Spraying contractors and mid-size farms need a folding quadcopter drone that sprays crops on terraces, wet fields and small plots where a tractor can't go. They run the machines themselves and pay for the repairs. Propellers, arms and legs get broken in the field and must be changed there with hand tools.

One person carries it to the field folded, in the back of a pickup, opens it by hand without tools, fills it, flies, and swaps the battery. It lands on rough ground, is wetted by pesticide and liquid fertiliser, stands in the sun and is rinsed with water every evening. A pilot steers it by radio with a camera picture, and it also flies rows by satellite position.

It must take the battery packs that the customers already own: 12 cells, 44.4 V, 16 Ah, 200 × 155 × 88 mm, 4.8 kg, with an AS150 plug in one end. We expect to sell 3,000 machines a year.

| Need | Target or limit |
|---|---|
| Spray liquid | 10 litres (10 kg) |
| Take-off mass, full | 30 kg at most |
| Folded, standing on its own feet | 850 × 850 mm in plan, 700 mm high at most |
| Power in hover, full tank | 3.1 kW at most |
| Hover on one pack, full tank | 8 minutes at least |
| Greatest thrust | 1.5 times the take-off weight at least |
| Spray rate | 2 l/min at least, at up to 3.5 bar |
| Opening and folding | one person, no tools |
| Field repair | arm, leg or propeller blade, with hand tools |
| Works cost without battery and radio | 1,500 dollars |

## Design

**What a full tank asks for**

The machine with its pack is budgeted at 16.1 kg. With 10 kg of liquid it takes off at 26.1 kg: 256 N, or 64 N a rotor. I size the arms for 143 N a rotor, the estimated thrust at 3,700 rpm, and the legs for a 3 g landing: 3 × 256 / 4 = 192 N each.

**Lifting it within 3.1 kW**

1. *Rotor discs of 760 mm.* The air speeds up to √(64 / (2 × 1.2 × 0.454)) = 7.7 m/s, so four rotors need 4 × 64 × 7.7 = 1.97 kW. At 65 % overall that is 3.0 kW. Discs of 600 mm would fold smaller but need 3.8 kW. With the rotors 696 mm from the centre, neighbouring tips pass 224 mm apart and clear the antennas by 106 mm.

2. *Direct drive.* Hover needs about 2.4 N m at 2,500 rpm, full thrust 5.2 N m at 3,700 rpm. A 100 rpm/V outrunner gives 2.4 N m continuously and 5.5 N m for seconds. At 44.4 V it could idle at 4,440 rpm, so no gearing is needed. The speed controller carries 80 A against a peak of 55 A. Two 6901 bearings take the 143 N of thrust: along its axis one may carry a quarter of its static rating of about 1.4 kN, or 350 N.

3. *Moulded folding blades.* Laid-up blades would be lighter, but 24,000 a year, plus spares, decide for PA6-GF30 under this cost aim. At 3,700 rpm a blade of about 66 g pulls with 0.066 × 387² × 0.165 = 1.6 kN on its 8 mm pin. The eye is therefore 10 mm thick, and a groove in it and flutes in the shank keep thick lumps out of the mould. The blade rises 1.5° from its shank, so that its own pull takes part of the thrust's moment off the root.

**Folding four long arms round a tank**

4. *Sideways, all the same way round.* Arms that drop down lose: the guard's rim reaches 437 + 65 = 502 mm from the hinge, and the arms stand only 470 mm over the floor. Swung 126° about upright pins, each arm lies in a clip on the next knuckle. The price is an order of opening: an arm can straighten only after the arm that is clipped across its knuckle has swung half out.

5. *A threaded sleeve carries the bending.* With the hinge pin alone, 143 N × 0.437 m = 62 N m would press about 53 MPa into each 4.3 mm nylon cheek, and gusts would wear the holes oval. Instead two half shells close round the tube, and a sleeve with a 5 mm thread and a cone squeezes them. Even if the knuckle's half carried it all, 59 N m on 2,730 mm³ is 22 MPa. The thread's notch, the sleeve's squeeze and fatigue of damp nylon are still to be worked out before release. The pin stands 28 mm beside the tube's axis, so the leads run straight through.

6. *Arm tubes of 40 × 2 mm phenolic laminate.* Beyond the joint they carry 143 × 0.361 = 52 N m, or 24 MPa. Aluminium of the same size would be stiffer but add about 0.5 kg over four arms. The laminate bends by about 5 mm at full thrust, taking 10 GPa; I accept that and test for vibration.

**Hanging 17 kg under the frame**

7. *Two 3 mm laminate plates, 46 mm apart.* Clamps 52 mm apart hold each aluminium stub between them. At full thrust the outer clamp takes 143 × 604 / 52 = 1.7 kN.

8. *Tank between the legs, battery on the tank.* A pack at the tail, 250 mm out, would need 12 N m of constant trim. On the tank's deck it sits 6 mm from the centre, and slides out level at the tail. At 3 g it pushes rearward with 4.8 × 3 × 9.81 = 141 N, but wet pads with a friction of 0.5, under its own 47 N and the cross straps' 30 N, hold only 39 N. So a third strap, with a buckle worked by hand, crosses its tail below the plug. Slots in the plate's side guides take 71 N at each end.

9. *Legs splayed by 22°.* Straight legs from the same sockets would stand 209 mm apart and run through the 302 mm wide tank. Splayed, the skids stand 556 mm apart. In the 3 g landing, 72 N across the leg gives 52 MPa at the socket's mouth, without help from the tank. On rough ground one skid may land first: two legs then see 104 MPa, about what phenolic laminate bears, so their wall must grow.

**Spray and wiring**

10. *One nozzle under each rotor.* A separate boom would have to fold too. Four 110-015 tips pass about 2.5 l/min at 3.5 bar, and the pump gives 5. Hoses run outside the arms, where a burst is seen and mended.

11. *Leads inside, flight electronics in a sealed bay.* Each arm's leads run through tube, hinge and stub to plugs on one power board. The hinge itself is open; a rubber plug further in seals the stub. Pulling the battery's plug cuts all drives. With the pack plugged in, only the radio would stand between the rotors and someone filling the tank. So each antenna carries a safety button: until one is held down, the flight controller sends no throttle. It must be set to lock the rotors again at every power-up and whenever the pilot disarms them.

**How the pieces are made at 3,000 a year**

- Knuckles, arm fittings, blades, fan covers, drop mounts and skid tees: moulded PA6-GF30; the hinge holes are reamed, and the tube seats of knuckles and tees bored.
- Clips and guards: moulded PA6, which gives before it breaks.
- Canopy and skirts: moulded ASA, for the sun.
- Pod housings, lock sleeves, leg sockets and tank clamps: die-cast A380, machined where they fit.
- Bells, hubs and bridges: forged 6061-T6, machined.
- Tank: rotomoulded HDPE; pins in the mould form twelve blind seats for brass inserts, so no screw pierces the wall.
- Filler and outlet caps: moulded PP.
- Plates: routed laminate. Tubes: sawn. Brackets, root clamps and battery plate: laser-cut aluminium.
- Stubs: extruded 6061-T6, turned. Motor shafts: turned steel, hardened and ground. Spacers and antenna seats: turned aluminium. Canopy rails and nut bars: sawn aluminium, tapped.
- Seals, grommets and pads: moulded or die-cut rubber and sponge. Power board: FR4 with heavy copper, coated.
- Bought: stators, magnet rings, speed controllers, bearings, flight controller, antennas, radio, camera, pump, flowmeter, nozzles, fittings and screws.

**Order of assembly**

1. Skirts, leg sockets and stubs with their knuckles go on the lower plate.
2. One pair of legs, the finished tank unit, the other legs, then the skids.
3. The power board, then each outer arm with its pod, pinned to its knuckle.
4. Clips, controller, nozzles, upper plate, antennas and canopy.
5. Propellers, and the battery last.

For repair, two screws free a pair of blades. A leg slides out of pinch clamps once its skid is off and the ties of its hose and leads are cut. An arm comes away whole after its plugs under the canopy, its hose and its hinge bolt.

**Check against the brief**

The model that follows still lacks the changes called for in this text, chiefly longer blades and larger motors, and they hold up its release.

- Liquid, 10 litres: met; the tank holds an estimated 11.9 litres, of which some 0.7 stay air above the spout's ceiling.
- Take-off mass: to be weighed. The budget gives 26.1 kg; piece by piece I count up to 27.4 kg, and larger motors and thicker legs come on top.
- Folded size: met. About 730 × 750 mm with one hub left turned by 18°, and 598 mm high.
- Hover power: missed. It works out at 3.0 kW for the budget's 26.1 kg, but at 3.2 kW for the 27.4 kg that I count piece by piece. A second estimate gives 6.5 kW, and I can't yet explain the gap. This is the first thing to measure. Longer blades must bring the machine under 3.1 kW at 27.4 kg plus what larger motors and thicker legs add, at the cost of tip clearance and more torque; if 6.5 kW proves true, their sections and pitch must be redrawn too.
- Hover time: to be tested. 16 Ah at 70 A is 13.7 minutes, or 11 on 80 % of the charge. At 6.5 kW it would miss.
- Thrust: to be tested; estimates lie between 1.7 and 2.2 times the weight.
- Spray rate: met on the tips' rating, 2.5 l/min.
- Battery: met, but tight; the pack slides in with about 3 mm to spare under the tail skirt.
- No tools to open or fold: clips, sleeves and blades are drawn for the hand, but the torque for a sleeve's last quarter turn isn't known yet and must be calculated. One person carries 12.6 kg by my count, without the pack.
- Field repair: met for blades (changed as weighed pairs), legs and whole arms. A new tube alone is a bench job, with two rivets to drill out and a fitting to bond.
- Cost: not costed, which must be done before release. Moulded blades and knuckles, the rotomoulded tank and sawn tubes serve it.
- Chemicals, rinsing and sun: not shown. The 6901 bearings are listed without seals and the camera's lead hole has no gasket; both need them. The materials must be checked against the customers' products, and the bay tested under a hose.

Weak spots I must test or change:

- Hover with a full tank uses the motor's whole continuous torque; at 27.4 kg it would need about 5 % more, and with longer blades more again. Overheating could bring the machine down, so a larger motor must hover with torque to spare; its size needs a heat run, and it adds mass.
- The blade root's fatigue life needs a spin test.
- The safety buttons act through the flight controller; only the battery's plug cuts the power itself. The instructions must have it pulled before anyone fills the tank.
- The clips hold about 18 N when the nylon is damp, against 45 N dry. At 2 g sideways in the pickup, motor, speed controller, nozzle and blades alone pull with about 18 N, so a strap round the folded arms must be added.

design.py (build123d, millimetres) builds the pieces and their assembly, and ends with product, the parts list, where each made piece names the folder of its shop programs. Its other words: bodies: what moves as one, the first standing still; joins: how the copies of a body hold; joints: a tree, each at 0 in the pose drawn; stops: copies that meet at the end of a range; followers: pushed along until they touch; order: each copy with the way it comes from, and how far; show: about six seconds of the product at work; limbs: a latch, tab or flap that bends as part of its piece; carries: the load of its use; yearly: how many are made in a year; spec: the ratings, loads, sizes and flows of such a product; drives: what moves each axis; tools: tool points with their payload; balances: it walks, flies, swims or balances; harnesses: wires and cables with their ends, holds and runs, cut to length. Part 1 of 4:

FILE: design.py
"""Folding 10 litre crop-spraying quadcopter, standing folded for transport. Its nose points to -x."""

import functools
import math

from build123d import *


# ---- Layout
ARM_Z = 470  # plane of the arms over the floor
ARM_ANGLES = (225, 315, 45, 135)
PIVOT_R, PIVOT_OFF = 259, 28  # hinge pin: out along the stub, and beside it
REACH = 437  # from the hinge to the rotor: 1392 across the rotors
FOLD = 126
SLEEVE_RUN = (60, 75, 100, 135)  # how far each lock sleeve is run back
HUB_TURN = (18, -10, 0, 4)  # each hub, from square across its arm
BLADE_TOE = (4, 4.3, 2.5, 4.3)  # folded blades lean together
DRAFT, DIE_DRAFT, FORGE_DRAFT, SHUT_OFF = 0.6, 2, 3, 3.5
VOLTS, ROTOR_AMPS, ROTOR_CLIMB_AMPS, ROTOR_PEAK_AMPS = 44.4, 17, 37, 55  # with a full tank: hovering, climbing, and for seconds at full thrust
RELAXED = 0.945  # bore of a rubber or foam sleeve, as a share of the tube that stretches it
PLUG_SQUEEZE = 0.3  # by which a rubber plug's radius exceeds its tube's
TAP_PITCH = {3: 0.5, 4: 0.7, 5: 0.8}
CLEAR = {3: 3.4, 4: 4.5, 5: 5.5}

# ---- Shell, about the body's centre
SHELL_PLAN = [(138, 54), (149, 88), (100, 137)]  # a quarter of the waist, at the height of the arms
SHELL_CORNER, SHELL_EDGE, SHELL_WALL, SHELL_DRAFT = 14, 5, 2.2, 3
EAVES_Z, SHOULDER_RISE = (32, 27), (16, 9)  # the sides' upper edge and the roof's arch over it, each amidships and at the nose
WALL_H, BROW_TUCK, BROW_CORNER = 55, 4, 48  # going up, the ends of each side tuck in and round off
CHANNEL_Z, CHANNEL_HALF = (40, 29), (62, 54)  # floor between the shoulders, amidships and at the nose
CHANNEL_FLANK, RIDGE_ROUND, CHANNEL_ROUND = 50, 6, 2
APRON_Z, APRON_DRAFT, APRON_GAP, APRON_TAB, APRON_TAB_Z = -24, 1, 0.3, (39, 45), -30
SKIRT_END, SKIRT_EDGE, SKIRT_KNEE, SKIRT_HORN_Z = 37, 3.3, 7, -9
SKIRT_DROP = [(69, 10), (103, -48), (118, -SKIRT_END)]  # the lower edge drops beside each arm
SKIRT_OPENING = [(115, 68), (128, 76), (128, 94), (97, 125), (80, 125)]
SKIRT_GATE = (105, 120, -44.8)
SKIRT_BOSS_D, SKIRT_WELL_D = 12, 7.6
PORT_D, GROMMET_D, GROMMET_T = 48, 58, 3
NOSE_X, SIDE_Y = SHELL_PLAN[0][0], SHELL_PLAN[2][1]
PORT_R = sum(SHELL_PLAN[2]) / math.sqrt(2)
CAMERA_Z, CAMERA_SCREW_Y, CAMERA_ROW = -20, 16, 5
AERIAL_X, AERIAL_Z = 64, -13
SEAL_T, SEAL_HALF, SEAL_BEAD_Z, SEAL_FLARE = 1.8, 5, 3, 4  # the canopy squeezes the bead by 0.37
FLOOR_SEAL_T, FLOOR_SEAL_INSET, FLOOR_SEAL_SIDE, FLOOR_SEAL_PLAN = 3, 2.7, 1.2, [(125, 90), (91, 124)]

# ---- Frame inside the shell
PLATE_PLAN = [(131, 92), (95, 128)]
PLATE_T = 3
HATCH_PLAN = [(118, 30), (84, 34), (34, 84), (30, 112)]
CLAMP_R = (92, 144)
CLAMP_W, CLAMP_H, CLAMP_T, CLAMP_SCREW_Y, CLAMP_PINCH_Y, CLAMP_EAR = 50, 46, 10, 19.5, 29.5, 8
SLIT, SEAT_PLAY, LEAD_IN, ROOT_PIN = 1.5, 0.06, 0.8, (3, 10)
FLOOR_Z, UNDER_Z, ROOF_Z = -CLAMP_H / 2, -CLAMP_H / 2 - PLATE_T, CLAMP_H / 2 + PLATE_T
RAIL_W, RAIL_H, RAIL_L, RAIL_X, RAIL_SCREW_Y, CANOPY_SCREW_Y = 12, 8, 60, 128.5, 10, 22
SKIRT_SCREWS = [(x, y) for x in (-124, 124) for y in (-56, 56)]
LEAD_PORTS = [(x * 31.5, y * 99) for x, y in ((-1, -1), (1, -1), (1, 1), (-1, 1))]  # all leads leave beside the battery's way
LEAD_PORT_D, POWER_PORT, GLAND_D = 12, (0, 90), 25
SIGNAL_LEAD_D, PUMP_LEAD_D, ARM_LEAD_D, BATTERY_LEAD_D = 3.5, 4.5, 9.8, 14.6
BOARD_PLAN, BOARD_T, STANDOFF_H = [(62, 20), (20, 62)], 2, 6
BOARD_SCREWS = [(x, y) for x in (-32, 32) for y in (-12, 12)]
BATTERY_PADS, BATTERY_PAD_HOLE = [(-7, 46), (7, 46)], 5.6
DAMPER_D, DAMPER_H = 8, 15
DECK_SIZE = (76, 60, 2)
CONTROLLER_SIZE, POWER_MODULE_SIZE, RECEIVER_SIZE = (54, 46, 18), (50, 30, 14), (44, 30, 13)
MODULE_X, RECEIVER_Y = 100, -94
BOARD_Z = FLOOR_Z + STANDOFF_H
DECK_Z = BOARD_Z + BOARD_T + DAMPER_H

# ---- Arm; x runs outward from the hinge, y toward the pin
TUBE_D, TUBE_WALL = 40, 2
TUBE_R, SNUG_R = TUBE_D / 2, RELAXED * TUBE_D / 2
STUB_FROM, STUB_TO = -175, -14
LAND_W, LAND_R, PLUG_BORE, PLUG_DEPTH, PLUG_L = 8, 13, 36.2, 52, 12  # inside the stub
TUBE_FROM, TUBE_TO = 14, REACH - 49
SOCKET_FROM, SOCKET_R, SOCKET_BEAD_X = -66, 24.5, -45
KNUCKLE_SCREW_X, KNUCKLE_FLAT = (-56, -26), 25
CHEEK_X, CHEEK_Y, CHEEK_Z, FORK_X, FORK_Z = (-14, 21), 45, 25.3, -9.5, 20.45
COLLAR_X, COLLAR_Y, CHEEK_ROUND, TONGUE_ROUND = (4, 23.6), 10, 8, 10
TONGUE_R, TONGUE_TIP_R, TONGUE_FROM, TONGUE_CONE, TONGUE_TO, TONGUE_PLAY = 24, 22.5, 24, 60, 76, 0.15
LOCK_SLOPE = (TONGUE_R - TONGUE_TIP_R) / (TONGUE_TO - TONGUE_CONE)
LOCK_PITCH, LOCK_TURNS, LOCK_FROM, LOCK_DEPTH, LOCK_CREST, LOCK_FLANK, LOCK_PLAY = 5, 3, 35, 1.5, 1.2, 30, 0.3
PIN_D, PIN_L, BUSH_D, BUSH_L, LUG_R, LUG_T, LUG_Z = 6, 50, 8, 3, 7.5, 4.5, 19.55
FITTING_FROM, FITTING_SCREW_X, FITTING_SEAT = -3, (27, 57), 23.5
NUT_BAR_W, NUT_BAR_T, NUT_BAR_L = 10, 5, 42
SLEEVE_L, SLEEVE_R, SLEEVE_RIM_R, SLEEVE_GRIP, SLEEVE_FLUTES, SLEEVE_THREAD = 61, 28.6, 30, (4, 53), 48, (6, 24, 30)
SLEEVE_BLEND = 1.3  # the cored bore's draft meets the cone this far inside the thread
SLEEVE_HOME, SLEEVE_TIGHTEN = TONGUE_FROM + 3, 90  # the cones meet here; a quarter turn more squeezes tongue and tube, and 2 mm are left for the mouldings' scatter
CLIP_AT, CLIP_T, CLIP_Z, CLIP_EAR_T, CLIP_JAW, CLIP_MOUTH = (13, -31), 10, 17, 4, 5.2, 36
JAW_W, JAW_NECK = 17, 6  # the jaws hold 18 N damp and 45 N dry, and open by 2 each at 0.9 % of strain
JAW_ROOT, JAW_SPRING = (-20.3, 10), 4.2
HOSE_RING_X, HOSE_RING_TURN, HOSE_RING_W, HOSE_EYE_Z = (-71, 230), (0, 50), 6, -40
MAST_X, MAST_D, MAST_FOOT, MAST_TOP, MAST_CLAMP_W, MAST_SLIT = -81, 4, 22, 111, 12, 3
PUCK_D, PUCK_H, PUCK_Z, PUCK_TURN = 64, 15, 113, (194, 172)

# ---- Motor pod, about the rotor's axis at the height of the arm; the tube comes from -x
POD_R, POD_WALL, POD_BOTTOM, POD_DECK = 45, 3, -18, (1, 4)
CRADLE_X, CRADLE_R, CRADLE_GAP = (-92, -48), 23.5, 1
RIVET_X, RIVET_D, RIVET_HOLE = -72, 3.2, 3.3  # the rivets set the rotor's axis upright
POD_SCREWS = [(x, y) for x in (-86, -77) for y in (-26.5, 26.5)]
POD_EAR_X, POD_EAR_Y, POD_EAR_H = (-90.5, -71), 31, 6
COVER_SCREW_R, COVER_T, COVER_BOSS_Z = 39, 2.5, -27
POST_D, POST_TOP = 30, 28
BEARING = (12, 24, 6)  # 6901
BEARING_Z, BEARING_BORE, JOURNAL_D = (1, 20), BEARING[1] - 0.01, BEARING[0] - 0.005  # M7 and h6: the shaft slides in, and its end screw clamps the inner rings
CIRCLIP_T, CIRCLIP_GROOVE, CIRCLIP_SLOT, POST_FOOT = 1.2, 25.2, 1.3, -3  # DIN 472
POD_PORT_D, POD_PORT_Z, POD_GROMMET_X = 14, -9, -40.7
STATOR_D, STATOR_H, STATOR_Z, STATOR_SLOTS, MAGNETS, AIR_GAP = 81, 20, 9, 36, 42, 0.4
YOKE_R, TOOTH_W, SHOE_T, SLOT_MOUTH = (29, 32.5), 3, 0.8, 1.4
COIL_R, COIL_END = 36.2, (6, 5, 2)  # five turns a tooth, in delta
BELL_D, BELL_Z, BELL_ROOF = 89, (6, 39), (32, 35)
BELL_BORE, BELL_LEDGE_R, BELL_LEAD_IN = 87.2, 41, 0.3  # takes the ring of N42SH magnets with 1.5 mm of steel behind them
BELL_PAD_R, BELL_BOSS_R, BELL_NOSE_R, BELL_NOSE_H = 23, 9.3, 7.8, 0.5
AIR_HOLES, AIR_HOLE_D, AIR_HOLE_R, FAN_VANES, FAN_VANE_T, FAN_WALL = 8, 15, 32.5, 12, 1.2, 1.5
FAN_PEGS, FAN_PEG_D = [(0, -34), (0, 34)], 3
FAN_GAP = 2  # air enters under the bell's rim, passes the windings and leaves here: 1.8 l/s at 2500 rpm
SHAFT_SEAT_D, SHAFT_HEAD_D, SHAFT_HEAD_H, SHAFT_END = BEARING[0] + 0.03, 17, 2, 1.3
SHAFT_WASHER = (5.3, 15, 2)  # DIN 7349: it spans the bearing's bore under the end screw, which is tightened to 3 N m
ESC_D, ESC_H, ESC_FLAT, PHASE_PORT = 66, 9, 22, (25, 0)
HUB_W, HUB_T, HUB_POST_W, HUB_POST_Y, HUB_EAR_T = 25, 7, 16, (12, 21, 27.7), 4
HUB_SCREWS = [(x, y) for x in (-14, 14) for y in (-12, 12)]
BRIDGE_SCREW_Y, BRIDGE_T, BRIDGE_RIB = 22.5, 4, (17, 3)
BLADE_PIVOT, BLADE_PIN, ROOT_R, ROOT_T, WASHER_D, WASHER_T = 40, (8, 22), 12.5, 10, 17, 0.5  # the blade's eye, its pin and its washers lie under the bridge
BLADE_ROWS = [(2, 11, -11, 0, ROOT_T - 0.4), (22, 14, -15, 4, 8.2), (45, 17, -28, 14, 5.5), (75, 20, -37, 19, 4.8), (115, 22, -37, 17, 4.4),
              (200, 21, -28, 14.5, 3.6), (280, 15, -19, 11.5, 2.8), (325, 10, -12, 10.5, 2.2), (336, 8, -9, 10.5, 2), (340, 4, -4, 10.5, 1.8)]  # along, nose, tail, pitch angle, thickness
BLADE_TAIL, BLADE_SWING = 0.8, 203
SHANK = (14, 75)  # the shank leaves the eye nearly as wide and thick as that, and fades into the aerofoil between these
BLADE_CONE = 1.5  # the blade rises from its shank, so that its own pull takes part of the thrust's moment off the root
EYE_GROOVE_R, EYE_GROOVE_ARC, EYE_GROOVE_DEPTH = 9.6, 280, 5  # cores the eye's upper face, outside the washer and under the bridge
FLUTES = [(11, -7, -4), (8.5, 0, 0), (11, 7, 1)]  # along, toward the nose, splay: they core the shank from below
FLUTE_L, FLUTE_END_W, FLUTE_DEPTH, FLUTE_SLOPE = 65, 6, 6.5, 3  # they widen, and their floor falls until it runs out in the skin
ROOT_CORE_W, ROOT_CORE_ROUND, ROOT_CORE_DRAFT = 2, 0.8, 1  # of groove and flutes
CAMBER = 0.001  # times the chord squared: 65 N for 2.4 N m at 2500 rpm, 143 N for 5.2 N m at 3700
DISC_BORE, DISC_D, DISC_T, DISC_FREE = 8.2, 16, 0.4, 0.9  # DIN 2093 C
DISC_GAP, PIN_SEAT_D = 1.3, BLADE_PIN[0] - 0.02  # two discs in series press with 130 N, for 0.3 N m of friction, and with 80 to 155 N if the stack is 0.25 off
ROOT_Z = BELL_Z[1] + HUB_T + WASHER_T + ROOT_T / 2
DISC_Z = ROOT_T / 2 + 2 * WASHER_T + DISC_GAP / 2  # over the middle of the blade's root
BRIDGE_Z = ROOT_Z + DISC_Z + DISC_GAP / 2
GUARD_TOP, GUARD_BOTTOM, GUARD_RIM, GUARD_RIM_H, GUARD_FOOT_R = 22, -39, (58, 65), 5, 54.5
GUARD_SPAN, GUARD_RIB_STEP, GUARD_RIB_W, GUARD_RIB_T, GUARD_T = 146, 31, (7.5, 4.6), 4, 3
GUARD_ARC, GUARD_FORK, GUARD_STRUT_T = (29, 43), 7, 1.7
GUARD_KNEE = [(GUARD_FOOT_R + 0.4, GUARD_BOTTOM + 9), (GUARD_FOOT_R - 3.5, GUARD_BOTTOM + 5.5), (GUARD_ARC[1] + 1.5, GUARD_BOTTOM + 8), (GUARD_ARC[1] + 0.3, POD_BOTTOM - COVER_T)]  # upper edge of a strut
DROP_D, DROP_WALL, DROP_Z = 14, 1.5, (-50, -202)
MOUNT_END, MOUNT_SCREW_Y, MOUNT_T, MOUNT_ROUND, DROP_PORT_Z = -72, 17, 4.5, 2, -86
NOZZLE_Z, VALVE_Z, NOZZLE_CAP_Z = -180, -224, -238
UNION_AT = (-52, 0, -66)

# ---- Landing gear; a leg's frame has z up the leg from the skid, and -y outward
SKID_D, SKID_WALL, SKID_L, SKID_Y = 16, 1.5, 478, 278
FOAM_D, FOAM_L, FOAM_X = 30, 98, (-189, 0, 189)
LEG_D, LEG_WALL, LEG_X, LEG_SPLAY, LEG_FROM = 22, 2, 63, 22, 10
BARREL_R, SOCKET_L, SOCKET_STOP, TEE_H, PINCH_AT, PINCH_HALF = 14, 48, 10, 42, 18, 6
TEE_HALF, TEE_RING_D, SKID_PLAY = 13, 23, 0.3
FLANGE_SIZE, FLANGE_Y, FLANGE_SCREWS = (38, 43, 5), -2, (28, 33)
SKID_Z, FOAM_WALL = FOAM_D / 2, (FOAM_D - round(RELAXED * SKID_D)) / 2
LEG_SPAN = (ARM_Z + UNDER_Z - SKID_Z) / math.cos(math.radians(LEG_SPLAY))
LEG_TOP_Y = SKID_Y - LEG_SPAN * math.sin(math.radians(LEG_SPLAY))
TANK_CLAMP_AT, TANK_CLAMP_H, TANK_FOOT_T, SLIT_BRIDGE = 278, 22, 6, 3

# ---- Tank and spray circuit, heights over the floor
TANK_X, TANK_Y, TANK_CREST, TANK_TOP, TANK_BELT, TANK_FLOOR = (-165, 135), 151, 377, 335, 258, 160
TANK_ROUND, TANK_EDGE, TANK_WALL, TANK_DRAFT = 32, 8, 3, 2
TANK_ROWS = [(TANK_FLOOR + TANK_ROUND, -106, 72, 62, 12),  # centres of the hull's rounds: z, front, rear, half width, corner
             (TANK_BELT, TANK_X[0] + TANK_ROUND, TANK_X[1] - TANK_ROUND, TANK_Y - TANK_ROUND, 16), (TANK_CREST - TANK_ROUND, -119, 96, 98, 2)]
SHOULDER_X, SHOULDER_Y, SHOULDER_LEAN, SHOULDER_CORNER, DECK_BLEND = 78, 97, 5, 15, 5  # the feet of the four shoulders that stand round the battery
DECK_TAIL, DECK_FALL = 110, 52  # between the rear shoulders the deck falls away
SPOUT_Y, SPOUT_TOP, SPOUT_SLOPE, SPOUT_ROUND = 50, 327, 0.58, 12
FILLER_X, FILLER_D, FILLER_TOP, FILLER_BORE = -210, 70, 350, 50
OUTLET_X, OUTLET_D, OUTLET_END, OUTLET_BORE, OUTLET_BOSS = 48, 36, 142, 18, 7
STRAINER_RIM, BASKET_DEPTH, SCREEN_H = 2, 42, 40
GASKET_T, GASKET_GAP, VENT_D = 2, 1.6, 6
CAP_WALL, CAP_DEPTH, NECK_THREAD_Z, NECK_LEAD = 3, 16, -11.4, 3.5
CAP_THREAD_H, CAP_CREST, CAP_CREST_DRAFT, CAP_TURNS = 0.9, 2.6, 4, 1.8  # low enough to strip off the mould's core
POCKET_W, POCKET_Y, TANK_BOLT_Y, TANK_SEAT_Z = 24, 120, 132, 277.5
FOOT_INSERTS = [(side * x, -side * TANK_BOLT_Y) for side in (1, -1) for x in (-LEG_X, LEG_X)]
PLATE_INSERTS = [(x, y) for x in (-92, 94) for y in (-85, 85)]  # beside the battery's way
PUMP_INSERTS = [(x, y) for x in (-90, 0) for y in (-44, 44)]
INSERT_SEAT, INSERT_L, INSERT_FLANGE = (5.9, 10.5), 9, 1.5  # blind seats, 0.4 under the knurls
INSERT_HOLE, INSERT_WASHER = 7.5, (4.3, 12, 1.6)  # wide holes under DIN 7349 washers take up the tank's shrinkage
BATTERY_SIZE, BATTERY_X = (200, 155, 88), -6
TRAY_X, TRAY_Y, TRAY_T, TRAY_EAR = (-102, 103), BATTERY_SIZE[1] / 2, 1.5, 9
LIP_H, LIP_W, LIP_PLAY, PAD_SIZE, PAD_Y, STOP_PAD_SIZE = 23, 90, 2.5, (186, 12, 1), 66, (8, 80, 1)
STRAP_X, STRAP_W, STRAP_T = (-66, 74), 20, 1
STRAP_SLOT, TAIL_STRAP_W = (35.5, 38, 6.5, 18.5), 10  # slots in the side guides: along x, and over the plate's underside
TRAY_Z, FOOT_UNDER = TANK_TOP + INSERT_FLANGE, TANK_SEAT_Z - INSERT_FLANGE - TANK_FOOT_T
BRACKET_T = 3
BRACKET_Z = TANK_FLOOR - INSERT_FLANGE - BRACKET_T
PUMP_AT, PUMP_PORT_Y = (-42, 0, 128), 38
PUMP_SCREWS = [(x, y) for x in (-62, -32) for y in (-30, 30)]
METER_AT, METER_HALF, METER_SCREW_Y = (20, 85, 128), 30, 23
MAIN_TEE_AT, SIDE_TEE_AT, TEE_ARM, HOSE_IN = (88, 85, 128), (9, 165, 223), 19, 12
HOSE, SUCTION_HOSE, DROP_HOSE = (8, 5), (12, 8), (6, 4)
HOSE_GRIP = 0.2  # collet and O-ring of a push-in port close this far under the hose's diameter
ELBOW_AXIS, ELBOW_REACH, G_QUARTER = 17.5, 27, (13.16, 1.337)  # G1/4

UP, DOWN = Vector(0, 0, 1), Vector(0, 0, -1)
STAND, HANG = (Align.CENTER, Align.CENTER, Align.MIN), (Align.CENTER, Align.CENTER, Align.MAX)
CUT = Mode.SUBTRACT


# ======== Features that many pieces share

def tan(degrees):
    return math.tan(math.radians(degrees))


def polar(radius, degrees):
    return radius * math.cos(math.radians(degrees)), radius * math.sin(math.radians(degrees))


def quartered(points):
    """A whole outline from its quarter in +x, +y."""
    half = [*points, *[(-x, y) for x, y in points[::-1]]]
    return [p for p in [*half, *[(-x, -y) for x, y in half]] if p[0] and p[1]]


def outline(points, plane=Plane.XY, radius=0):
    with BuildSketch(plane) as sketch:
        Polygon(*points, align=None)
        if radius:
            fillet(sketch.vertices(), radius)
    return sketch.sketch


def oblong(u0, u1, v0, v1, plane=Plane.XY, radius=0):
    return outline([(u0, v0), (u1, v0), (u1, v1), (u0, v1)], plane, radius)


def turned(profile, at=(0, 0, 0), mode=Mode.ADD):
    """Revolves a profile of (radius, z) about an upright axis."""
    revolve(outline(profile, Plane(at, x_dir=(1, 0, 0), z_dir=(0, -1, 0))), Axis(at, UP), mode=mode)


def barrel(profile, start=(0, 0, 1), arc=360, mode=Mode.ADD):
    """Revolves a profile of (x, radius) about the x axis, beginning on the side of start."""
    revolve(outline(profile, Plane((0, 0, 0), x_dir=(1, 0, 0), z_dir=Vector(1, 0, 0).cross(Vector(start)))), Axis.X, arc, mode=mode)


def rod(at, along, d, length, end_d=None, mode=Mode.ADD):
    with Locations(Plane(at, z_dir=along)):
        if end_d:
            Cone(d / 2, end_d / 2, length, align=STAND, mode=mode)
        else:
            Cylinder(d / 2, length, align=STAND, mode=mode)


def plain(at, along, d, depth, **more):
    return dict(at=tuple(at), along=tuple(along), d=d, depth=depth, **more)


def tapped(at, along, size, depth):
    return plain(at, along, round(size - TAP_PITCH[size], 1), depth + 3 * TAP_PITCH[size], tap=size, tap_depth=depth)


def reamed(at, along, d, depth):
    return plain(at, along, round(d - 0.2, 1), depth, ream=d)


def drill(holes):
    for hole in holes:
        at, along, d = Vector(hole["at"]), Vector(hole["along"]).normalized(), hole["d"]
        rod(at, along, hole.get("ream", d), hole["depth"], mode=CUT)
        rod(at + along * hole["depth"], along, d, 0.3 * d, 0.01, mode=CUT)
        if "tap" in hole:
            rod(at, along, hole["tap"], hole["tap_depth"], mode=CUT)
        if "countersink" in hole:
            rod(at, along, hole["countersink"], (hole["countersink"] - d) / 2, d, mode=CUT)


def core_out(holes):
    """Plain holes that pins of the mould form."""
    for hole in holes:
        rod(hole["at"], hole["along"], hole["d"], hole["depth"], hole.get("end_d"), mode=CUT)


def screws_at(holes):
    return [Plane(hole["at"], z_dir=-Vector(hole["along"])).location for hole in holes]


def make_tube(d, wall, start, end, along=UP, holes=()):
    with BuildPart() as tube:
        with BuildSketch(Plane(Vector(along) * start, z_dir=along)):
            Circle(d / 2)
            Circle(d / 2 - wall, mode=CUT)
        extrude(amount=end - start)
        drill(holes)
    return tube.part


# ======== Shell

def on_wall(x, y, z, out, lean):
    """A plane at height z on the wall that leans in, going up, through the waist's point x, y; its z points out."""
    out = Vector(*out, 0)
    return Plane(Vector(x, y, z) - out * z * tan(lean), x_dir=UP.cross(out), z_dir=out + UP * tan(lean))


def through_wall(point, out, d):
    return plain(point + Vector(*out), -Vector(*out), d, SHELL_WALL + 2)


RAIL_Z = CLAMP_H / 2 - RAIL_H / 2
CANOPY_SEATS = [on_wall(side * NOSE_X, y, RAIL_Z, (side, 0), SHELL_DRAFT) for side in (1, -1) for y in (-CANOPY_SCREW_Y, CANOPY_SCREW_Y)]
CAMERA_SEAT = on_wall(-NOSE_X, 0, CAMERA_Z, (-1, 0), -SHELL_DRAFT)
AERIAL_SEAT = on_wall(AERIAL_X, -SIDE_Y, AERIAL_Z, (0, -1), APRON_DRAFT)
CANOPY_HOLES = [*[through_wall(seat.origin, (round(seat.z_dir.X), 0), CLEAR[3]) for seat in CANOPY_SEATS], through_wall(AERIAL_SEAT.origin, (0, -1), 6.6)]  # SMA bulkhead
CAMERA_HOLES = [through_wall(CAMERA_SEAT.from_local_coords((u, CAMERA_ROW, 0)), (-1, 0), d) for u, d in ((-CAMERA_SCREW_Y, CLEAR[3]), (0, 9), (CAMERA_SCREW_Y, CLEAR[3]))]


def seam(inset):
    with BuildSketch() as sketch:
        add(outline(quartered(SHELL_PLAN), radius=SHELL_CORNER))
        if inset:
            offset(amount=-inset)
    return sketch.sketch


def brow(inset):
    """The plan of the canopy's walls, carried on to above the roof."""
    end = [*SHELL_PLAN[:2], (SHELL_PLAN[2][0] + BROW_TUCK, SIDE_Y - BROW_TUCK)]
    with BuildSketch(Plane.XY.offset(WALL_H)) as sketch:
        with BuildLine():
            for side in (1, -1):
                Polyline(*[(side * x, -y) for x, y in end[::-1]], *[(side * x, y) for x, y in end])
                ThreePointArc((end[-1][0], side * end[-1][1]), (0, side * SIDE_Y), (-end[-1][0], side * end[-1][1]))
        make_face()
        corners = sketch.vertices().sort_by(lambda corner: abs(corner.Y))
        fillet(corners[:-4], SHELL_CORNER)
        fillet(sketch.vertices().sort_by(lambda corner: abs(corner.Y))[-4:], BROW_CORNER)
        offset(amount=-inset - WALL_H * tan(SHELL_DRAFT))
    return sketch.sketch


def arched(sizes, x):
    """A size that runs in an arch from amidships to nose and tail."""
    return sizes[0] + (sizes[1] - sizes[0]) * (x / NOSE_X) ** 2


def roof_section(x, inset):
    half, eaves, rise = SIDE_Y + 10, arched(EAVES_Z, x) - inset, arched(SHOULDER_RISE, x)
    edge = eaves + rise * (1 - (half / SIDE_Y) ** 2)
    with BuildSketch(Plane.YZ.offset(x)) as sketch:
        with BuildLine():
            Bezier((-half, edge), (0, 2 * (eaves + rise) - edge), (half, edge))
            Polyline((half, edge), (half, -5), (-half, -5), (-half, edge))
        make_face()
    return sketch.sketch


def channel_section(x, inset):
    floor, half, high = arched(CHANNEL_Z, x) - inset, arched(CHANNEL_HALF, x) + inset * tan(CHANNEL_FLANK / 2), 16
    top = half + high / tan(CHANNEL_FLANK)
    return outline([(-half, floor), (half, floor), (top, floor + high), (-top, floor + high)], Plane.YZ.offset(x))


def roll_edge(body, side, radius):
    """Rounds the edge between the walls and the roof (side 1) or the belly (side -1)."""
    skin = [face.edges() for face in body.faces() if side * face.normal_at().Z > 0.3]
    fillet([edge for edge in body.edges() if sum(edge in edges for edges in skin) == 1 and abs(edge.center().Z) > 1], radius)


@functools.cache
def canopy_body(inset):
    """The solid under the canopy, inset from the outer skin: two arched shoulders with a channel between them."""
    with BuildPart() as body:
        loft([roof_section(x, inset) for x in range(-152, 153, 76)])
        loft([channel_section(x, inset) for x in range(-160, 161, 80)], mode=CUT)
        for pick, radius in ((slice(2, 4), RIDGE_ROUND - inset), (slice(0, 2), CHANNEL_ROUND + inset)):
            lengthwise = body.edges().filter_by(lambda edge: abs((edge @ 0).X - (edge @ 1).X) > 2 * NOSE_X)
            fillet(lengthwise.sort_by(lambda edge: abs(edge.center().Y))[pick], radius)
        loft([seam(inset), brow(inset)], ruled=True, mode=Mode.INTERSECT)
        roll_edge(body, 1, SHELL_EDGE - inset)
        sides = extrude(seam(inset), APRON_TAB_Z - 2, mode=Mode.PRIVATE).solid()
        add(sides.draft(sides.faces().filter_by(Plane.XY, reverse=True), Plane.XY, APRON_DRAFT))
    return body.part


def between_aprons(gap):
    """What lies under the waist at the tail, between the edges of the canopy's sides. These run down from the arm ports, and part a little."""
    with BuildPart() as room:
        for z in (0, -2 * SKIRT_END):
            tip = -(PORT_D / 2 + 0.1 - gap - z * tan(SHUT_OFF)) * math.sqrt(2)
            with BuildSketch(Plane.XY.offset(z)):
                Polygon((60, tip - 60), (260, tip - 260), (260, 260 - tip), (60, 60 - tip), align=None)
        loft(ruled=True)
    return room.part


def under_canopy():
    """All that lies below the canopy's rim: its sides reach down past the frame, each with a tab between the legs."""
    foot, root = APRON_TAB
    with BuildPart() as room:
        extrude(outline([(-200, APRON_Z), (-root, APRON_Z), (-foot, APRON_TAB_Z), (foot, APRON_TAB_Z), (root, APRON_Z), (200, APRON_Z), (200, -70), (-200, -70)], Plane.XZ), 200, both=True)
        add([Rot(0, 0, turn) * between_aprons(0) for turn in (0, 180)])
        arm_ports(Mode.ADD)
    return room.part


def arm_ports(mode=CUT):
    for angle in ARM_ANGLES:
        rod((*polar(PORT_R - 12, angle), 0), (*polar(1, angle), 0), PORT_D, 100, mode=mode)


def make_canopy():
    with BuildPart() as canopy:
        add(canopy_body(0))
        for side in (1, -1):  # a finger rib runs down to each tab
            rod((0, side * (SIDE_Y - 2.5), -3), (0, side * tan(APRON_DRAFT), -1), 4.6, -APRON_TAB_Z - 2, 7)
        add(canopy_body(SHELL_WALL), mode=CUT)
        add(under_canopy(), mode=CUT)
        core_out(CANOPY_HOLES)
    return canopy.part


@functools.cache
def skirt_body(inset):
    """The solid over the tail's skirt, inset from the outer skin."""
    with BuildSketch(Plane.XZ) as belly:
        Polygon(*SKIRT_DROP, (170, -SKIRT_END), (170, SKIRT_DROP[0][1]), align=None)
        fillet(belly.vertices().sort_by(Axis.Y)[:3], SKIRT_KNEE)
        if inset:
            offset(amount=-inset)
    with BuildPart() as body:
        extrude(belly.sketch, 160, both=True)
        add(extrude(seam(inset), WALL_H, taper=SHELL_DRAFT, mode=Mode.PRIVATE).mirror(Plane.XY), mode=Mode.INTERSECT)
        roll_edge(body, -1, SKIRT_EDGE - inset)
    return body.part


def over_skirt():
    """All that lies above the rim of the tail's skirt, whose two horns pass under the arm ports and the canopy's sides."""
    with BuildPart() as room:
        extrude(oblong(0, 200, -200, 200, Plane.XY.offset(UNDER_Z)), 70)
        add(between_aprons(APRON_GAP), mode=CUT)
        extrude(outline([(0, -200), (200, -200), (10, -10), (10, 10), (200, 200), (0, 200)], Plane.XY.offset(SKIRT_HORN_Z)), 20)
        extrude(oblong(0, PLATE_PLAN[1][0] + 2, -PLATE_PLAN[1][1] - 3, PLATE_PLAN[1][1] + 3, Plane.XY.offset(UNDER_Z)), 70)  # room for the lower plate
        arm_ports(Mode.ADD)
    return room.part


def skirt(turn, holes=()):
    low = SKIRT_DROP[1][1]
    with BuildPart() as hollow:
        add(skirt_body(SHELL_WALL))
        for x, y in SKIRT_SCREWS[2:]:
            rod((x, y, UNDER_Z), DOWN, SKIRT_BOSS_D, UNDER_Z - low, SKIRT_BOSS_D + 1.4, mode=CUT)
    with BuildPart() as shell:
        add(skirt_body(0))
        add(hollow.part, mode=CUT)
        add(over_skirt(), mode=CUT)
        extrude(outline(quartered(SKIRT_OPENING), Plane.XY.offset(low), 4), 28, taper=SHELL_DRAFT, mode=CUT)
        for x, y in SKIRT_SCREWS[2:]:  # two wells bring the screws up to the lower plate
            rod((x, y, UNDER_Z - SHELL_WALL), DOWN, SKIRT_WELL_D, UNDER_Z - low, SKIRT_WELL_D + 1.4, mode=CUT)
            rod((x, y, UNDER_Z), DOWN, CLEAR[3], SHELL_WALL, mode=CUT)
    with BuildPart() as piece:
        add(Rot(0, 0, turn) * shell.part)
        core_out(holes)
    return piece.part


def make_nose_skirt():
    return skirt(180, CAMERA_HOLES)


def make_tail_skirt():
    return skirt(0)


def make_arm_grommet():
    groove, bore = -SHELL_WALL - 1.8, TUBE_R - 0.04
    with BuildPart() as grommet:
        turned([(bore, groove - 2), (PORT_D / 2, groove - 2), (PORT_D / 2 + 1, groove), (PORT_D / 2, groove), (PORT_D / 2, 0), (GROMMET_D / 2, 0),
                (GROMMET_D / 2 - 0.5, GROMMET_T - 1), (GROMMET_D / 2 - 2, GROMMET_T), (bore, GROMMET_T + 1)])
    return grommet.part


def make_end_seal():
    """A strip inside a skirt's rim, from one arm grommet to the next. The canopy slides down over its bead."""
    with BuildPart() as band:
        add(extrude(seam(SHELL_WALL), SEAL_HALF, taper=SHELL_DRAFT, mode=Mode.PRIVATE).mirror(Plane.XY))
        bead = Plane.XY.offset(SEAL_BEAD_Z)
        crest = bead * seam(SHELL_WALL - SEAL_BEAD_Z * tan(SEAL_FLARE))
        add(extrude(crest, SEAL_BEAD_Z, taper=SEAL_FLARE, mode=Mode.PRIVATE).mirror(bead))
        extrude(crest, SEAL_HALF - SEAL_BEAD_Z, taper=25)
        extrude(seam(SHELL_WALL + SEAL_T), SEAL_HALF + 1, both=True, mode=CUT)
        arm_ports()
    with BuildPart() as seal:
        add(band.solids().sort_by(Axis.X)[-1])
    return seal.part


# ======== Frame

STUBS = [Rot(0, 0, angle) for angle in ARM_ANGLES]
CLAMPS = [stub * Pos(r, 0, 0) for stub in STUBS for r in CLAMP_R]
CLAMP_SPOTS = [tuple((clamp * Pos(0, y, 0)).position)[:2] for clamp in CLAMPS for y in (-CLAMP_SCREW_Y, CLAMP_SCREW_Y)]
RAIL_SPOTS = [(side * (RAIL_X - 2), y) for side in (1, -1) for y in (-RAIL_SCREW_Y, RAIL_SCREW_Y)]
FLANGE_SPOTS = [(u * FLANGE_SCREWS[0] / 2, FLANGE_Y + v * FLANGE_SCREWS[1] / 2) for u in (-1, 1) for v in (-1, 1)]
SOCKET_SPOTS = [(side * (x + u), side * (v - LEG_TOP_Y)) for side in (1, -1) for x in (-LEG_X, LEG_X) for u, v in FLANGE_SPOTS]
LOWER_PLATE_HOLES = {CLEAR[3]: CLAMP_SPOTS + SOCKET_SPOTS + SKIRT_SCREWS + BOARD_SCREWS, LEAD_PORT_D: LEAD_PORTS, GLAND_D + 0.2: [POWER_PORT]}
KEY_SPOTS = [tuple((clamp * Pos(0, CLAMP_PINCH_Y, 0)).position)[:2] for clamp in CLAMPS]  # a key reaches the pinch screws through the upper plate
UPPER_PLATE_HOLES = {CLEAR[3]: CLAMP_SPOTS + RAIL_SPOTS, CLEAR[4]: KEY_SPOTS}
CLAMP_HOLES = [*[tapped((0, y, side * CLAMP_H / 2), (0, 0, -side), 3, 8) for side in (1, -1) for y in (-CLAMP_SCREW_Y, CLAMP_SCREW_Y)],
               plain((0, CLAMP_PINCH_Y, CLAMP_EAR), DOWN, CLEAR[4], CLAMP_EAR - 0.5), tapped((0, CLAMP_PINCH_Y, -SLIT / 2), DOWN, 4, CLAMP_EAR + 1),
               plain((0, -CLAMP_W / 2, 0), (0, 1, 0), ROOT_PIN[0], 6)]  # the pin sets the stub's depth and stands the hinge upright
RAIL_HOLES = [*[tapped((-2, y, RAIL_H / 2), DOWN, 3, RAIL_H + 1) for y in (-RAIL_SCREW_Y, RAIL_SCREW_Y)],
              *[tapped(seat.origin - seat.z_dir * SHELL_WALL - Vector(RAIL_X, 0, RAIL_Z), -seat.z_dir, 3, 7.5) for seat in CANOPY_SEATS[:2]]]


def pierce(holes):
    for d, spots in holes.items():
        with Locations(*spots):
            Circle(d / 2, mode=CUT)


def make_lower_plate():
    with BuildPart() as plate:
        with BuildSketch():
            add(outline(quartered(PLATE_PLAN), radius=8))
            pierce(LOWER_PLATE_HOLES)
        extrude(amount=PLATE_T)
    return plate.part


def make_upper_plate():
    with BuildPart() as plate:
        with BuildSketch():
            add(outline(quartered(PLATE_PLAN), radius=8))
            add(outline(quartered(HATCH_PLAN), radius=10), mode=CUT)
            pierce(UPPER_PLATE_HOLES)
        extrude(amount=PLATE_T)
    return plate.part


def make_floor_seal():
    """Closes the gap between the lower plate's rim and the shell."""
    with BuildPart() as seal:
        with BuildSketch():
            add(seam(FLOOR_SEAL_INSET))
            RectangleRounded(2 * SHELL_PLAN[2][0] - 2, 2 * (SIDE_Y - FLOOR_SEAL_SIDE), 6)
            add(outline(quartered(FLOOR_SEAL_PLAN), radius=3), mode=CUT)
            pierce({7: SOCKET_SPOTS + SKIRT_SCREWS})
            with PolarLocations(PORT_R, len(ARM_ANGLES), ARM_ANGLES[0]):  # bears on the arm grommets
                RectangleRounded(11.4, 25, 1, mode=CUT)
        extrude(amount=FLOOR_SEAL_T)
    return seal.part


def root_clamp_section(bore=TUBE_D + SEAT_PLAY):
    with BuildSketch() as section:
        RectangleRounded(CLAMP_W, CLAMP_H, 1.5)
        add(oblong(0, CLAMP_PINCH_Y + 5, -CLAMP_EAR, CLAMP_EAR, radius=1.5))
        Circle(bore / 2, mode=CUT)
        add(oblong(0, CLAMP_W, -SLIT / 2, SLIT / 2), mode=CUT)
    return section.sketch


def make_root_clamp():
    with BuildPart() as clamp:
        extrude(Plane.YZ * root_clamp_section(), CLAMP_T / 2, both=True)
        rod((CLAMP_T / 2, 0, 0), (-1, 0, 0), TUBE_D + SEAT_PLAY + 2 * LEAD_IN, LEAD_IN, TUBE_D + SEAT_PLAY, mode=CUT)
        drill(CLAMP_HOLES)
    return clamp.part


def make_canopy_rail():
    with BuildPart() as rail:
        Box(RAIL_W, RAIL_L, RAIL_H)
        drill(RAIL_HOLES)
    return rail.part


def make_power_board():
    with BuildPart() as board:
        with BuildSketch():
            add(outline(quartered(BOARD_PLAN)))
            pierce({3.2: BOARD_SCREWS, BATTERY_PAD_HOLE: BATTERY_PADS})
        extrude(amount=BOARD_T)
    return board.part


def make_controller_deck():
    with BuildPart() as deck:
        with BuildSketch():
            RectangleRounded(*DECK_SIZE[:2], 12)
            pierce({CLEAR[3]: BOARD_SCREWS})
        extrude(amount=DECK_SIZE[2])
    return deck.part


# ======== Arm

FOLDED = Pos(0, PIVOT_OFF, 0) * Rot(0, 0, FOLD) * Pos(0, -PIVOT_OFF, 0)
NEIGHBOUR = Pos(-PIVOT_R, 0, 0) * Rot(0, 0, -90) * Pos(PIVOT_R, 0, 0) * FOLDED  # the folded arm that this knuckle's clip holds
CLIP_REACH = (NEIGHBOUR.inverse() * Pos(*CLIP_AT, 0)).position.Y
PIN_SEAT_Z = CHEEK_Z - (PIVOT_OFF - 5) * tan(DRAFT)
CLIP_SEAT_Z = CLIP_Z + CLIP_EAR_T + (CLIP_AT[1] + 4) * tan(DRAFT)
STUB_HOLES = [*[tapped((x, 0, side * TUBE_R), (0, 0, -side), 4, TUBE_R - LAND_R + 2) for side in (1, -1) for x in KNUCKLE_SCREW_X],
              *[plain((r - PIVOT_R, -TUBE_R, 0), (0, 1, 0), ROOT_PIN[0], 4) for r in CLAMP_R]]
KNUCKLE_SCREW_HOLES = [plain((x, 0, side * KNUCKLE_FLAT), (0, 0, -side), 4.2, 7) for side in (1, -1) for x in KNUCKLE_SCREW_X]
KNUCKLE_HOLES = [*KNUCKLE_SCREW_HOLES, *[plain((*CLIP_AT, side * (CLIP_SEAT_Z + 1)), (0, 0, -side), 4.2, CLIP_EAR_T + 2) for side in (1, -1)]]
PIVOT_HOLE = reamed((0, PIVOT_OFF, PIN_SEAT_Z), DOWN, PIN_D, PIN_L + 3)
TUBE_HOLES = [*[plain((x, TUBE_R, 0), (0, -1, 0), 4.2, 4) for x in FITTING_SCREW_X], *[plain((REACH + RIVET_X, 0, side * TUBE_R), (0, 0, -side), RIVET_HOLE, 4) for side in (1, -1)]]
FITTING_HOLES = [hole for x in FITTING_SCREW_X for hole in (plain((x, TONGUE_R, 0), (0, -1, 0), 4.2, 6), plain((x, TONGUE_R, 0), (0, -1, 0), 10, 2.9, end_d=4.2))]
BUSH_HOLE = reamed((0, PIVOT_OFF, LUG_Z + 0.5), DOWN, BUSH_D, 2 * LUG_Z + 2)
NUT_BAR_HOLES = [tapped((x, TUBE_R - TUBE_WALL, 0), (0, -1, 0), 4, NUT_BAR_T + 2) for x in FITTING_SCREW_X]
CLIP_HOLES = [plain((0, 0, side * CLIP_Z), (0, 0, -side), CLEAR[4], CLIP_Z, end_d=4.15) for side in (1, -1)]
TOWARD_PIN = Plane((0, 0, 0), x_dir=(1, 0, 0), z_dir=(0, 1, 0))
ALONG_ARM = Rot(0, 90, 0)  # lays a piece's z along the arm


def stub_section(d=TUBE_D):
    """A tube with two lands inside, which take the threads of the knuckle's screws."""
    with BuildSketch() as section:
        Circle(d / 2)
        Circle(TUBE_R - TUBE_WALL, mode=CUT)
        for side in (1, -1):
            add(oblong(-LAND_W / 2, LAND_W / 2, *sorted((side * LAND_R, side * (TUBE_R - 1)))))
        fillet([corner for corner in section.vertices() if abs(corner.X) < LAND_W], 1)
    return section.sketch


def make_stub():
    bore = PLUG_BORE / 2
    with BuildPart() as stub:
        extrude(Plane.YZ.offset(STUB_FROM) * stub_section(), STUB_TO - STUB_FROM)
        chamfer([edge for edge in stub.edges().filter_by(GeomType.CIRCLE) if edge.radius > bore], LEAD_IN)
        barrel([(STUB_FROM, 0), (STUB_FROM, bore + 0.5), (STUB_FROM + 0.5, bore), (STUB_FROM + PLUG_DEPTH, bore), (STUB_FROM + PLUG_DEPTH, 0)], start=(0, 1, 0), mode=CUT)
        drill(STUB_HOLES)
    return stub.part


def make_stub_plug():
    """Seals the stub and grips the arm's leads; its nose, at z = 0, stops on the lands. It is slit on one side to go over the leads"""
    r, bore = PLUG_BORE / 2, ARM_LEAD_D / 2
    with BuildPart() as plug:
        turned([(bore + 1, 0), (r - 1, 0), (r + PLUG_SQUEEZE, -2.5), (r + PLUG_SQUEEZE, -PLUG_L), (r - 2.5, -PLUG_L), (r - 3, -4), (bore + 3.5, -4), (bore + 3, -PLUG_L), (bore + 1, -PLUG_L), (bore, 1 - PLUG_L), (bore, -1)])
    return plug.part


def make_arm_tube():
    return make_tube(TUBE_D, TUBE_WALL, TUBE_FROM, TUBE_TO, (1, 0, 0), TUBE_HOLES)


def coarse_thread(turns, crest_r, crest, height=LOCK_DEPTH, crest_draft=0):
    """A stretch of the trapezoidal thread of locks and necks, about z, starting on +x at z = 0. With a negative height its ridge points inward."""
    depth = height + math.copysign(0.4, height)
    foot = crest / 2 + abs(depth) * tan(LOCK_FLANK)
    with BuildPart() as ridge:
        with BuildLine() as path:
            Helix(LOCK_PITCH, LOCK_PITCH * turns, crest_r)
        sweep(outline([(crest_r - depth, -foot), (crest_r + crest * tan(crest_draft), -crest / 2), (crest_r, crest / 2), (crest_r - depth, foot)], Plane.XZ), path.line, is_frenet=True)
    return ridge.part


def half_thread(half):
    """The ridges on the fitting (half 0) or on the knuckle's tongue (half 1): closed, they are one thread."""
    ridge = coarse_thread(0.5, TONGUE_R + LOCK_DEPTH, LOCK_CREST)
    for turn in range(LOCK_TURNS):
        add(Pos(LOCK_FROM + (turn + half / 2) * LOCK_PITCH, 0, 0) * ALONG_ARM * Rot(0, 0, 180 * half) * ridge)


def tube_bed(d, wall, open_to):
    """The trough for the arm's tube. Its end wall, through the given point, has draft toward the open side in y."""
    with BuildPart() as bed:
        rod((-20, 0, 0), (1, 0, 0), d, TONGUE_TO + 30)
        split(bisect_by=Plane(wall, z_dir=(1, open_to * tan(DRAFT), 0)))
    return bed.part


KNUCKLE_BED, FITTING_BED = (TUBE_D + 2 * TONGUE_PLAY, (FORK_X - 0.02, 0, 0), 1), (TUBE_D + SEAT_PLAY, (TUBE_FROM - 0.05, TUBE_R, 0), -1)


def tongue_corner():
    """Rounds off the two corners of the tongue's tip."""
    with BuildPart() as corner:
        with BuildSketch():
            add(oblong(TONGUE_TO - TONGUE_ROUND, TONGUE_TO + TUBE_D, 2 - TONGUE_ROUND, 1))
            with Locations((TONGUE_TO - TONGUE_ROUND + 0.3, 0.1 - TONGUE_ROUND)):
                Circle(TONGUE_ROUND, mode=CUT)
        extrude(amount=2 * TUBE_D, both=True)
    return corner.part

def make_knuckle(finished=True):
    with BuildPart() as knuckle:
        barrel([(FORK_X - 1, 0), (FORK_X - 1, SOCKET_R), (COLLAR_X[1] - 1, SOCKET_R), (COLLAR_X[1], TONGUE_R), (TONGUE_CONE, TONGUE_R), (TONGUE_TO, TONGUE_TIP_R), (TONGUE_TO, 0)], arc=180)
        add(tongue_corner(), mode=CUT)
        half_thread(1)
        barrel([(SOCKET_FROM, 0), (SOCKET_FROM, SOCKET_R), (SOCKET_FROM + 1, SOCKET_R + 1), (SOCKET_FROM + 3, SOCKET_R + 1), (SOCKET_FROM + 4, SOCKET_R), (SOCKET_BEAD_X - 1, SOCKET_R),
                (SOCKET_BEAD_X, SOCKET_R + 0.7), (SOCKET_BEAD_X + 1, SOCKET_R), (FORK_X - 0.5, SOCKET_R), (FORK_X - 0.5, 0)])
        for hole in KNUCKLE_SCREW_HOLES:  # seats of the screws
            rod(hole["at"], hole["along"], 9, 2.5, 13)
        cheek = extrude(oblong(*CHEEK_X, -CHEEK_Z, CHEEK_Z, TOWARD_PIN), CHEEK_Y, taper=DRAFT, mode=Mode.PRIVATE)
        add(cheek.fillet(CHEEK_ROUND, cheek.edges().group_by(Axis.Y)[-1].sort_by(SortBy.LENGTH)[-2:]))
        extrude(oblong(FORK_X, TONGUE_FROM + 2, -FORK_Z, FORK_Z, TOWARD_PIN), CHEEK_Y + 1, taper=-DRAFT, mode=CUT)
        extrude(oblong(*COLLAR_X, -CHEEK_Z, CHEEK_Z, Plane.XZ), COLLAR_Y, taper=DRAFT)
        for low in (CLIP_Z - 0.2, -CLIP_Z - CLIP_EAR_T):  # ears for the arm clip
            extrude(oblong(CLIP_AT[0] - 7, CLIP_AT[0] + 7, low, low + CLIP_EAR_T + 0.2, Plane.XZ), 6 - CLIP_AT[1], taper=DRAFT)
        mouth, floor = (TUBE_R + SEAT_PLAY / 2,) * 2 if finished else (TUBE_R - 0.2, TUBE_R - 0.75)
        barrel([(SOCKET_FROM, 0), (SOCKET_FROM, TUBE_R + 0.8), (SOCKET_FROM + TUBE_R + 0.8 - mouth, mouth), (STUB_TO, floor), (STUB_TO, TUBE_R - TUBE_WALL),
                (FORK_X + 1, TUBE_R - TUBE_WALL - 0.15), (FORK_X + 1, 0)], mode=CUT)
        add(tube_bed(*KNUCKLE_BED), mode=CUT)
        core_out(KNUCKLE_HOLES)
        if finished:
            drill([PIVOT_HOLE])
    return knuckle.part


def fitting_relief():
    with BuildPart() as relief:
        extrude(oblong(TUBE_FROM - 0.15, TONGUE_FROM + 1.5, -30, 30, TOWARD_PIN), 8, taper=SHUT_OFF)
        extrude(oblong(TUBE_FROM, TONGUE_TO + 1, -28, 28, TOWARD_PIN), 0.3)  # room for the sleeve to close the tongue on the tube
    return relief.part


def make_arm_fitting(finished=True):
    flat, bore = TUBE_R - 0.2, TUBE_R - 2.4
    with BuildPart() as fitting:
        with BuildSketch():  # the hinge's two lugs
            Polygon((FITTING_FROM, 9), (LUG_R + 2, 9), (LUG_R - 0.1, PIVOT_OFF + 0.7), (0.3 - LUG_R, PIVOT_OFF - 1.7), (FITTING_FROM, 14), align=None)
            with Locations((0, PIVOT_OFF)):
                Circle(LUG_R)
        extrude(amount=TUBE_R, both=True)
        extrude(oblong(-20, 20, LUG_T - flat, flat - LUG_T, TOWARD_PIN), CHEEK_Y, taper=-DRAFT, mode=CUT)
        barrel([(FITTING_FROM, 0), (FITTING_FROM, TONGUE_R), (TONGUE_CONE, TONGUE_R), (TONGUE_TO, TONGUE_TIP_R), (TONGUE_TO, 0)], start=DOWN, arc=180)
        half_thread(0)
        for side in (1, -1):  # flats that pass between the knuckle's cheeks
            extrude(oblong(-20, TONGUE_FROM + 0.5, *sorted((side * flat, side * 30)), TOWARD_PIN), CHEEK_Y, taper=-DRAFT, mode=CUT)
        add(fitting_relief(), mode=CUT)
        rod((FITTING_FROM, 0, 0), (1, 0, 0), TUBE_D, TUBE_FROM - FITTING_FROM)
        for x, inset in ((FITTING_FROM, 0), (TUBE_FROM + 1, 0.25)):  # the leads' way
            with BuildSketch(Plane.YZ.offset(x)):
                Circle(flat - inset)
                add(oblong(0, TUBE_R, 0.4 + inset - bore, bore - inset - 0.4), mode=Mode.INTERSECT)
                Circle(bore - inset)
        loft(ruled=True, mode=CUT)
        add(tube_bed(*FITTING_BED), mode=CUT)
        core_out(FITTING_HOLES)
        if finished:
            drill([BUSH_HOLE])
    return fitting.part


def nut_bar_section():
    with BuildSketch() as section:
        Circle(TUBE_R - TUBE_WALL)
        add(oblong(TUBE_R - TUBE_WALL - NUT_BAR_T, TUBE_R, -NUT_BAR_W / 2, NUT_BAR_W / 2), mode=Mode.INTERSECT)
        fillet(section.vertices(), 0.5)
    return section.sketch


def make_nut_bar():
    with BuildPart() as bar:
        extrude(Plane.YZ.offset(sum(FITTING_SCREW_X) / 2) * nut_bar_section(), NUT_BAR_L / 2, both=True)
        drill(NUT_BAR_HOLES)
    return bar.part


def make_lock_sleeve(finished=True):
    """Its mouth is at z = 0. The cone inside squeezes tongue and fitting onto the tube."""
    minor, major = TONGUE_R + LOCK_PLAY, TONGUE_R + LOCK_DEPTH + LOCK_PLAY
    lead, last, relief = SLEEVE_THREAD
    cone_end = TONGUE_TO - TONGUE_FROM + 2
    cored = [(minor - 0.25, lead + 0.25), (minor - SLEEVE_BLEND, relief + SLEEVE_BLEND / LOCK_SLOPE)]
    bore = [(minor, lead), (minor, last - LOCK_DEPTH - 0.1), (major + 0.1, last), (major + 0.1, relief), (minor, relief)] if finished else cored
    with BuildPart() as sleeve:
        turned([(major + 0.7, 0), (major + 0.3, lead - LOCK_DEPTH - 0.3), *bore, (minor - LOCK_SLOPE * (cone_end - relief), cone_end), (TUBE_R + 0.6, cone_end + 1.5), (TUBE_R + 0.25, SLEEVE_L), (TUBE_R + 3, SLEEVE_L),
                (SLEEVE_R - 2.5, SLEEVE_GRIP[1] + 3), (SLEEVE_R - 0.8, SLEEVE_GRIP[1]), (SLEEVE_R, SLEEVE_GRIP[0]), (SLEEVE_RIM_R - 0.1, SLEEVE_GRIP[0] - 1), (SLEEVE_RIM_R, 0)])
        with PolarLocations(SLEEVE_R + 0.5, SLEEVE_FLUTES, 360 / SLEEVE_FLUTES / 2):
            rod((0, 0, SLEEVE_GRIP[0] + 2), (-0.8, 0, SLEEVE_GRIP[1] - SLEEVE_GRIP[0]), 2.2, SLEEVE_L, mode=CUT)
        if finished:
            groove = coarse_thread(1, major, LOCK_CREST + 0.1)
            for turn in range(-2, 4):
                add(Pos(0, 0, LOCK_FROM - SLEEVE_HOME + turn * LOCK_PITCH) * groove, mode=CUT)
    return sleeve.part


def jaw_section(y):
    """The C of the two jaws with its lead-in, thinned by the draft at y."""
    inset = abs(y) * tan(1)
    inner, outer = TUBE_R + inset, TUBE_R + CLIP_JAW - inset
    catch = math.degrees(math.asin(CLIP_MOUTH / TUBE_D))
    lip = [polar(inner, catch), (16 - inset, TUBE_R + 1 + inset), (16 - inset, TUBE_R + 4 - inset), polar(outer, catch)]
    with BuildSketch(Plane.XZ.offset(y).shift_origin((CLIP_REACH, -y, 0))) as section:
        with BuildLine():
            for side in (1, -1):
                Polyline(*[(x, side * z) for x, z in lip])
            for (x, z), r in ((lip[0], inner), (lip[-1], outer)):
                ThreePointArc((x, z), (-r, 0), (x, -z))
        make_face()
    return section.sketch


def make_arm_clip():
    """The screw's axis is z; the jaws take the next arm at x = CLIP_REACH."""
    saddle = [(CLIP_REACH - TUBE_R - x, side * JAW_NECK) for x, side in ((CLIP_JAW + 1, -1), (2, -1), (2, 1), (CLIP_JAW + 1, 1))]
    with BuildPart() as clip:
        with BuildSketch(Plane.XZ) as side:
            Polygon((0, 1 - CLIP_Z), (14, 1 - CLIP_Z), (32, -12), *saddle, (32, 12), (14, CLIP_Z - 1), (0, CLIP_Z - 1), align=None)
        extrude(side.sketch, CLIP_T / 2, taper=DRAFT, both=True)
        rod((0, 0, -CLIP_Z), UP, CLIP_T + 0.4, 2 * CLIP_Z)
        for face in (Plane.XZ, TOWARD_PIN):  # pockets between ribs
            for start, end, high in ((4.5, 13.3, 13.5), (15.6, 24.4, 11.7), (26.8, 34, 8.8), (36.3, CLIP_REACH, 4)):
                for low, top in ((-high, -1), (1, high)) if high > JAW_NECK else ((-high, high),):
                    extrude(oblong(start, end, low, top, face.offset(1.2)), CLIP_T / 2, taper=-2, mode=CUT)
        loft([jaw_section(y) for y in (-JAW_W / 2, 0, JAW_W / 2)], ruled=True)
        core_out(CLIP_HOLES)
    return clip.part


def make_hose_ring():
    with BuildPart() as ring:
        with BuildSketch(Plane.YZ):
            Circle(TUBE_R + 2.5)
            add(oblong(-3, 3, HOSE_EYE_Z, 0))
            with Locations((0, HOSE_EYE_Z)):
                Circle(HOSE[0] / 2 + 2.5)
                Circle(HOSE[0] / 2, mode=CUT)
            Circle(SNUG_R, mode=CUT)
        extrude(amount=HOSE_RING_W / 2, both=True)
    return ring.part


MAST_CLAMP_HOLES = [reamed((0, 0, MAST_FOOT + 11), DOWN, MAST_D + 0.1, 11), plain((0, -26.5, 6), DOWN, CLEAR[3], 5), tapped((0, -26.5, -MAST_SLIT / 2), DOWN, 3, 6.5)]


def mast_clamp_section():
    with BuildSketch() as section:
        Circle(TUBE_R + 3)
        add(oblong(-4.5, 4.5, 0, MAST_FOOT + 11, radius=1.5))
        add(oblong(-30.5, 0, -6, 6, radius=1))
        Circle(TUBE_R + 0.15, mode=CUT)
        add(oblong(-40, 0, -MAST_SLIT / 2, MAST_SLIT / 2), mode=CUT)
    return section.sketch


def make_mast_clamp():
    with BuildPart() as clamp:
        extrude(Plane.YZ * mast_clamp_section(), MAST_CLAMP_W / 2, both=True)
        drill(MAST_CLAMP_HOLES)
    return clamp.part


def make_mast():
    with BuildPart() as mast:
        rod((0, 0, 0), UP, MAST_D, MAST_TOP - MAST_FOOT)
    return mast.part


ANTENNA_SEAT_PROFILE = [(3.5, -12), (3.5, -7), (9.5, -1.5), (9.5, 0)]
ANTENNA_SEAT_HOLE = plain((0, 0, -12), UP, MAST_D + 0.1, 12 - PUCK_Z + MAST_TOP)


def make_antenna_seat():
    with BuildPart() as seat:
        turned([(0, -12), *ANTENNA_SEAT_PROFILE, (0, 0)])
        drill([ANTENNA_SEAT_HOLE])
    return seat.part


# ======== Motor pod

COVER_SPOTS = [polar(COVER_SCREW_R, angle) for angle in (45, -45, 135, -135)]
COVER_Z = POD_BOTTOM - COVER_T
POD_HOLES = [*[tapped((x, y, 0), DOWN, 3, POD_EAR_H + 2) for x, y in POD_SCREWS], *[tapped((x, y, POD_BOTTOM), UP, 3, 9) for x, y in COVER_SPOTS],
             plain((RIVET_X, 0, -CRADLE_R), UP, RIVET_HOLE, 5), plain((CRADLE_X[1], 0, POD_PORT_Z), (1, 0, 0), POD_PORT_D, 10)]  # the leads' way in from the tube
POD_SCREW_HOLES = [plain((x, y, CRADLE_GAP + POD_EAR_H), DOWN, CLEAR[3], POD_EAR_H + 1) for x, y in POD_SCREWS]
POD_CAP_HOLES = [*POD_SCREW_HOLES, plain((RIVET_X, 0, CRADLE_R), DOWN, RIVET_HOLE, 5)]
COVER_HOLES = [*[plain((x, y, POD_BOTTOM), DOWN, CLEAR[3], 4) for x, y in COVER_SPOTS], *[tapped((0, y, COVER_BOSS_Z), UP, 3, 10) for y in (-MOUNT_SCREW_Y, MOUNT_SCREW_Y)],
               plain((1 - COVER_SCREW_R, 0, POD_BOTTOM), DOWN, CLEAR[3], 4)]  # drain
BELL_HOLES = [*[tapped((x, y, BELL_Z[1]), DOWN, 3, 8) for x, y in HUB_SCREWS], *[plain((x, y, BELL_ROOF[1]), DOWN, FAN_PEG_D + 0.4, 4) for x, y in FAN_PEGS]]
GUARD_HOLES = [plain((x, y, COVER_Z), DOWN, CLEAR[3], 4) for x, y in COVER_SPOTS[:2]]
DROP_HOLES = [plain((-DROP_D / 2, 0, DROP_PORT_Z), (1, 0, 0), 10, 5)]
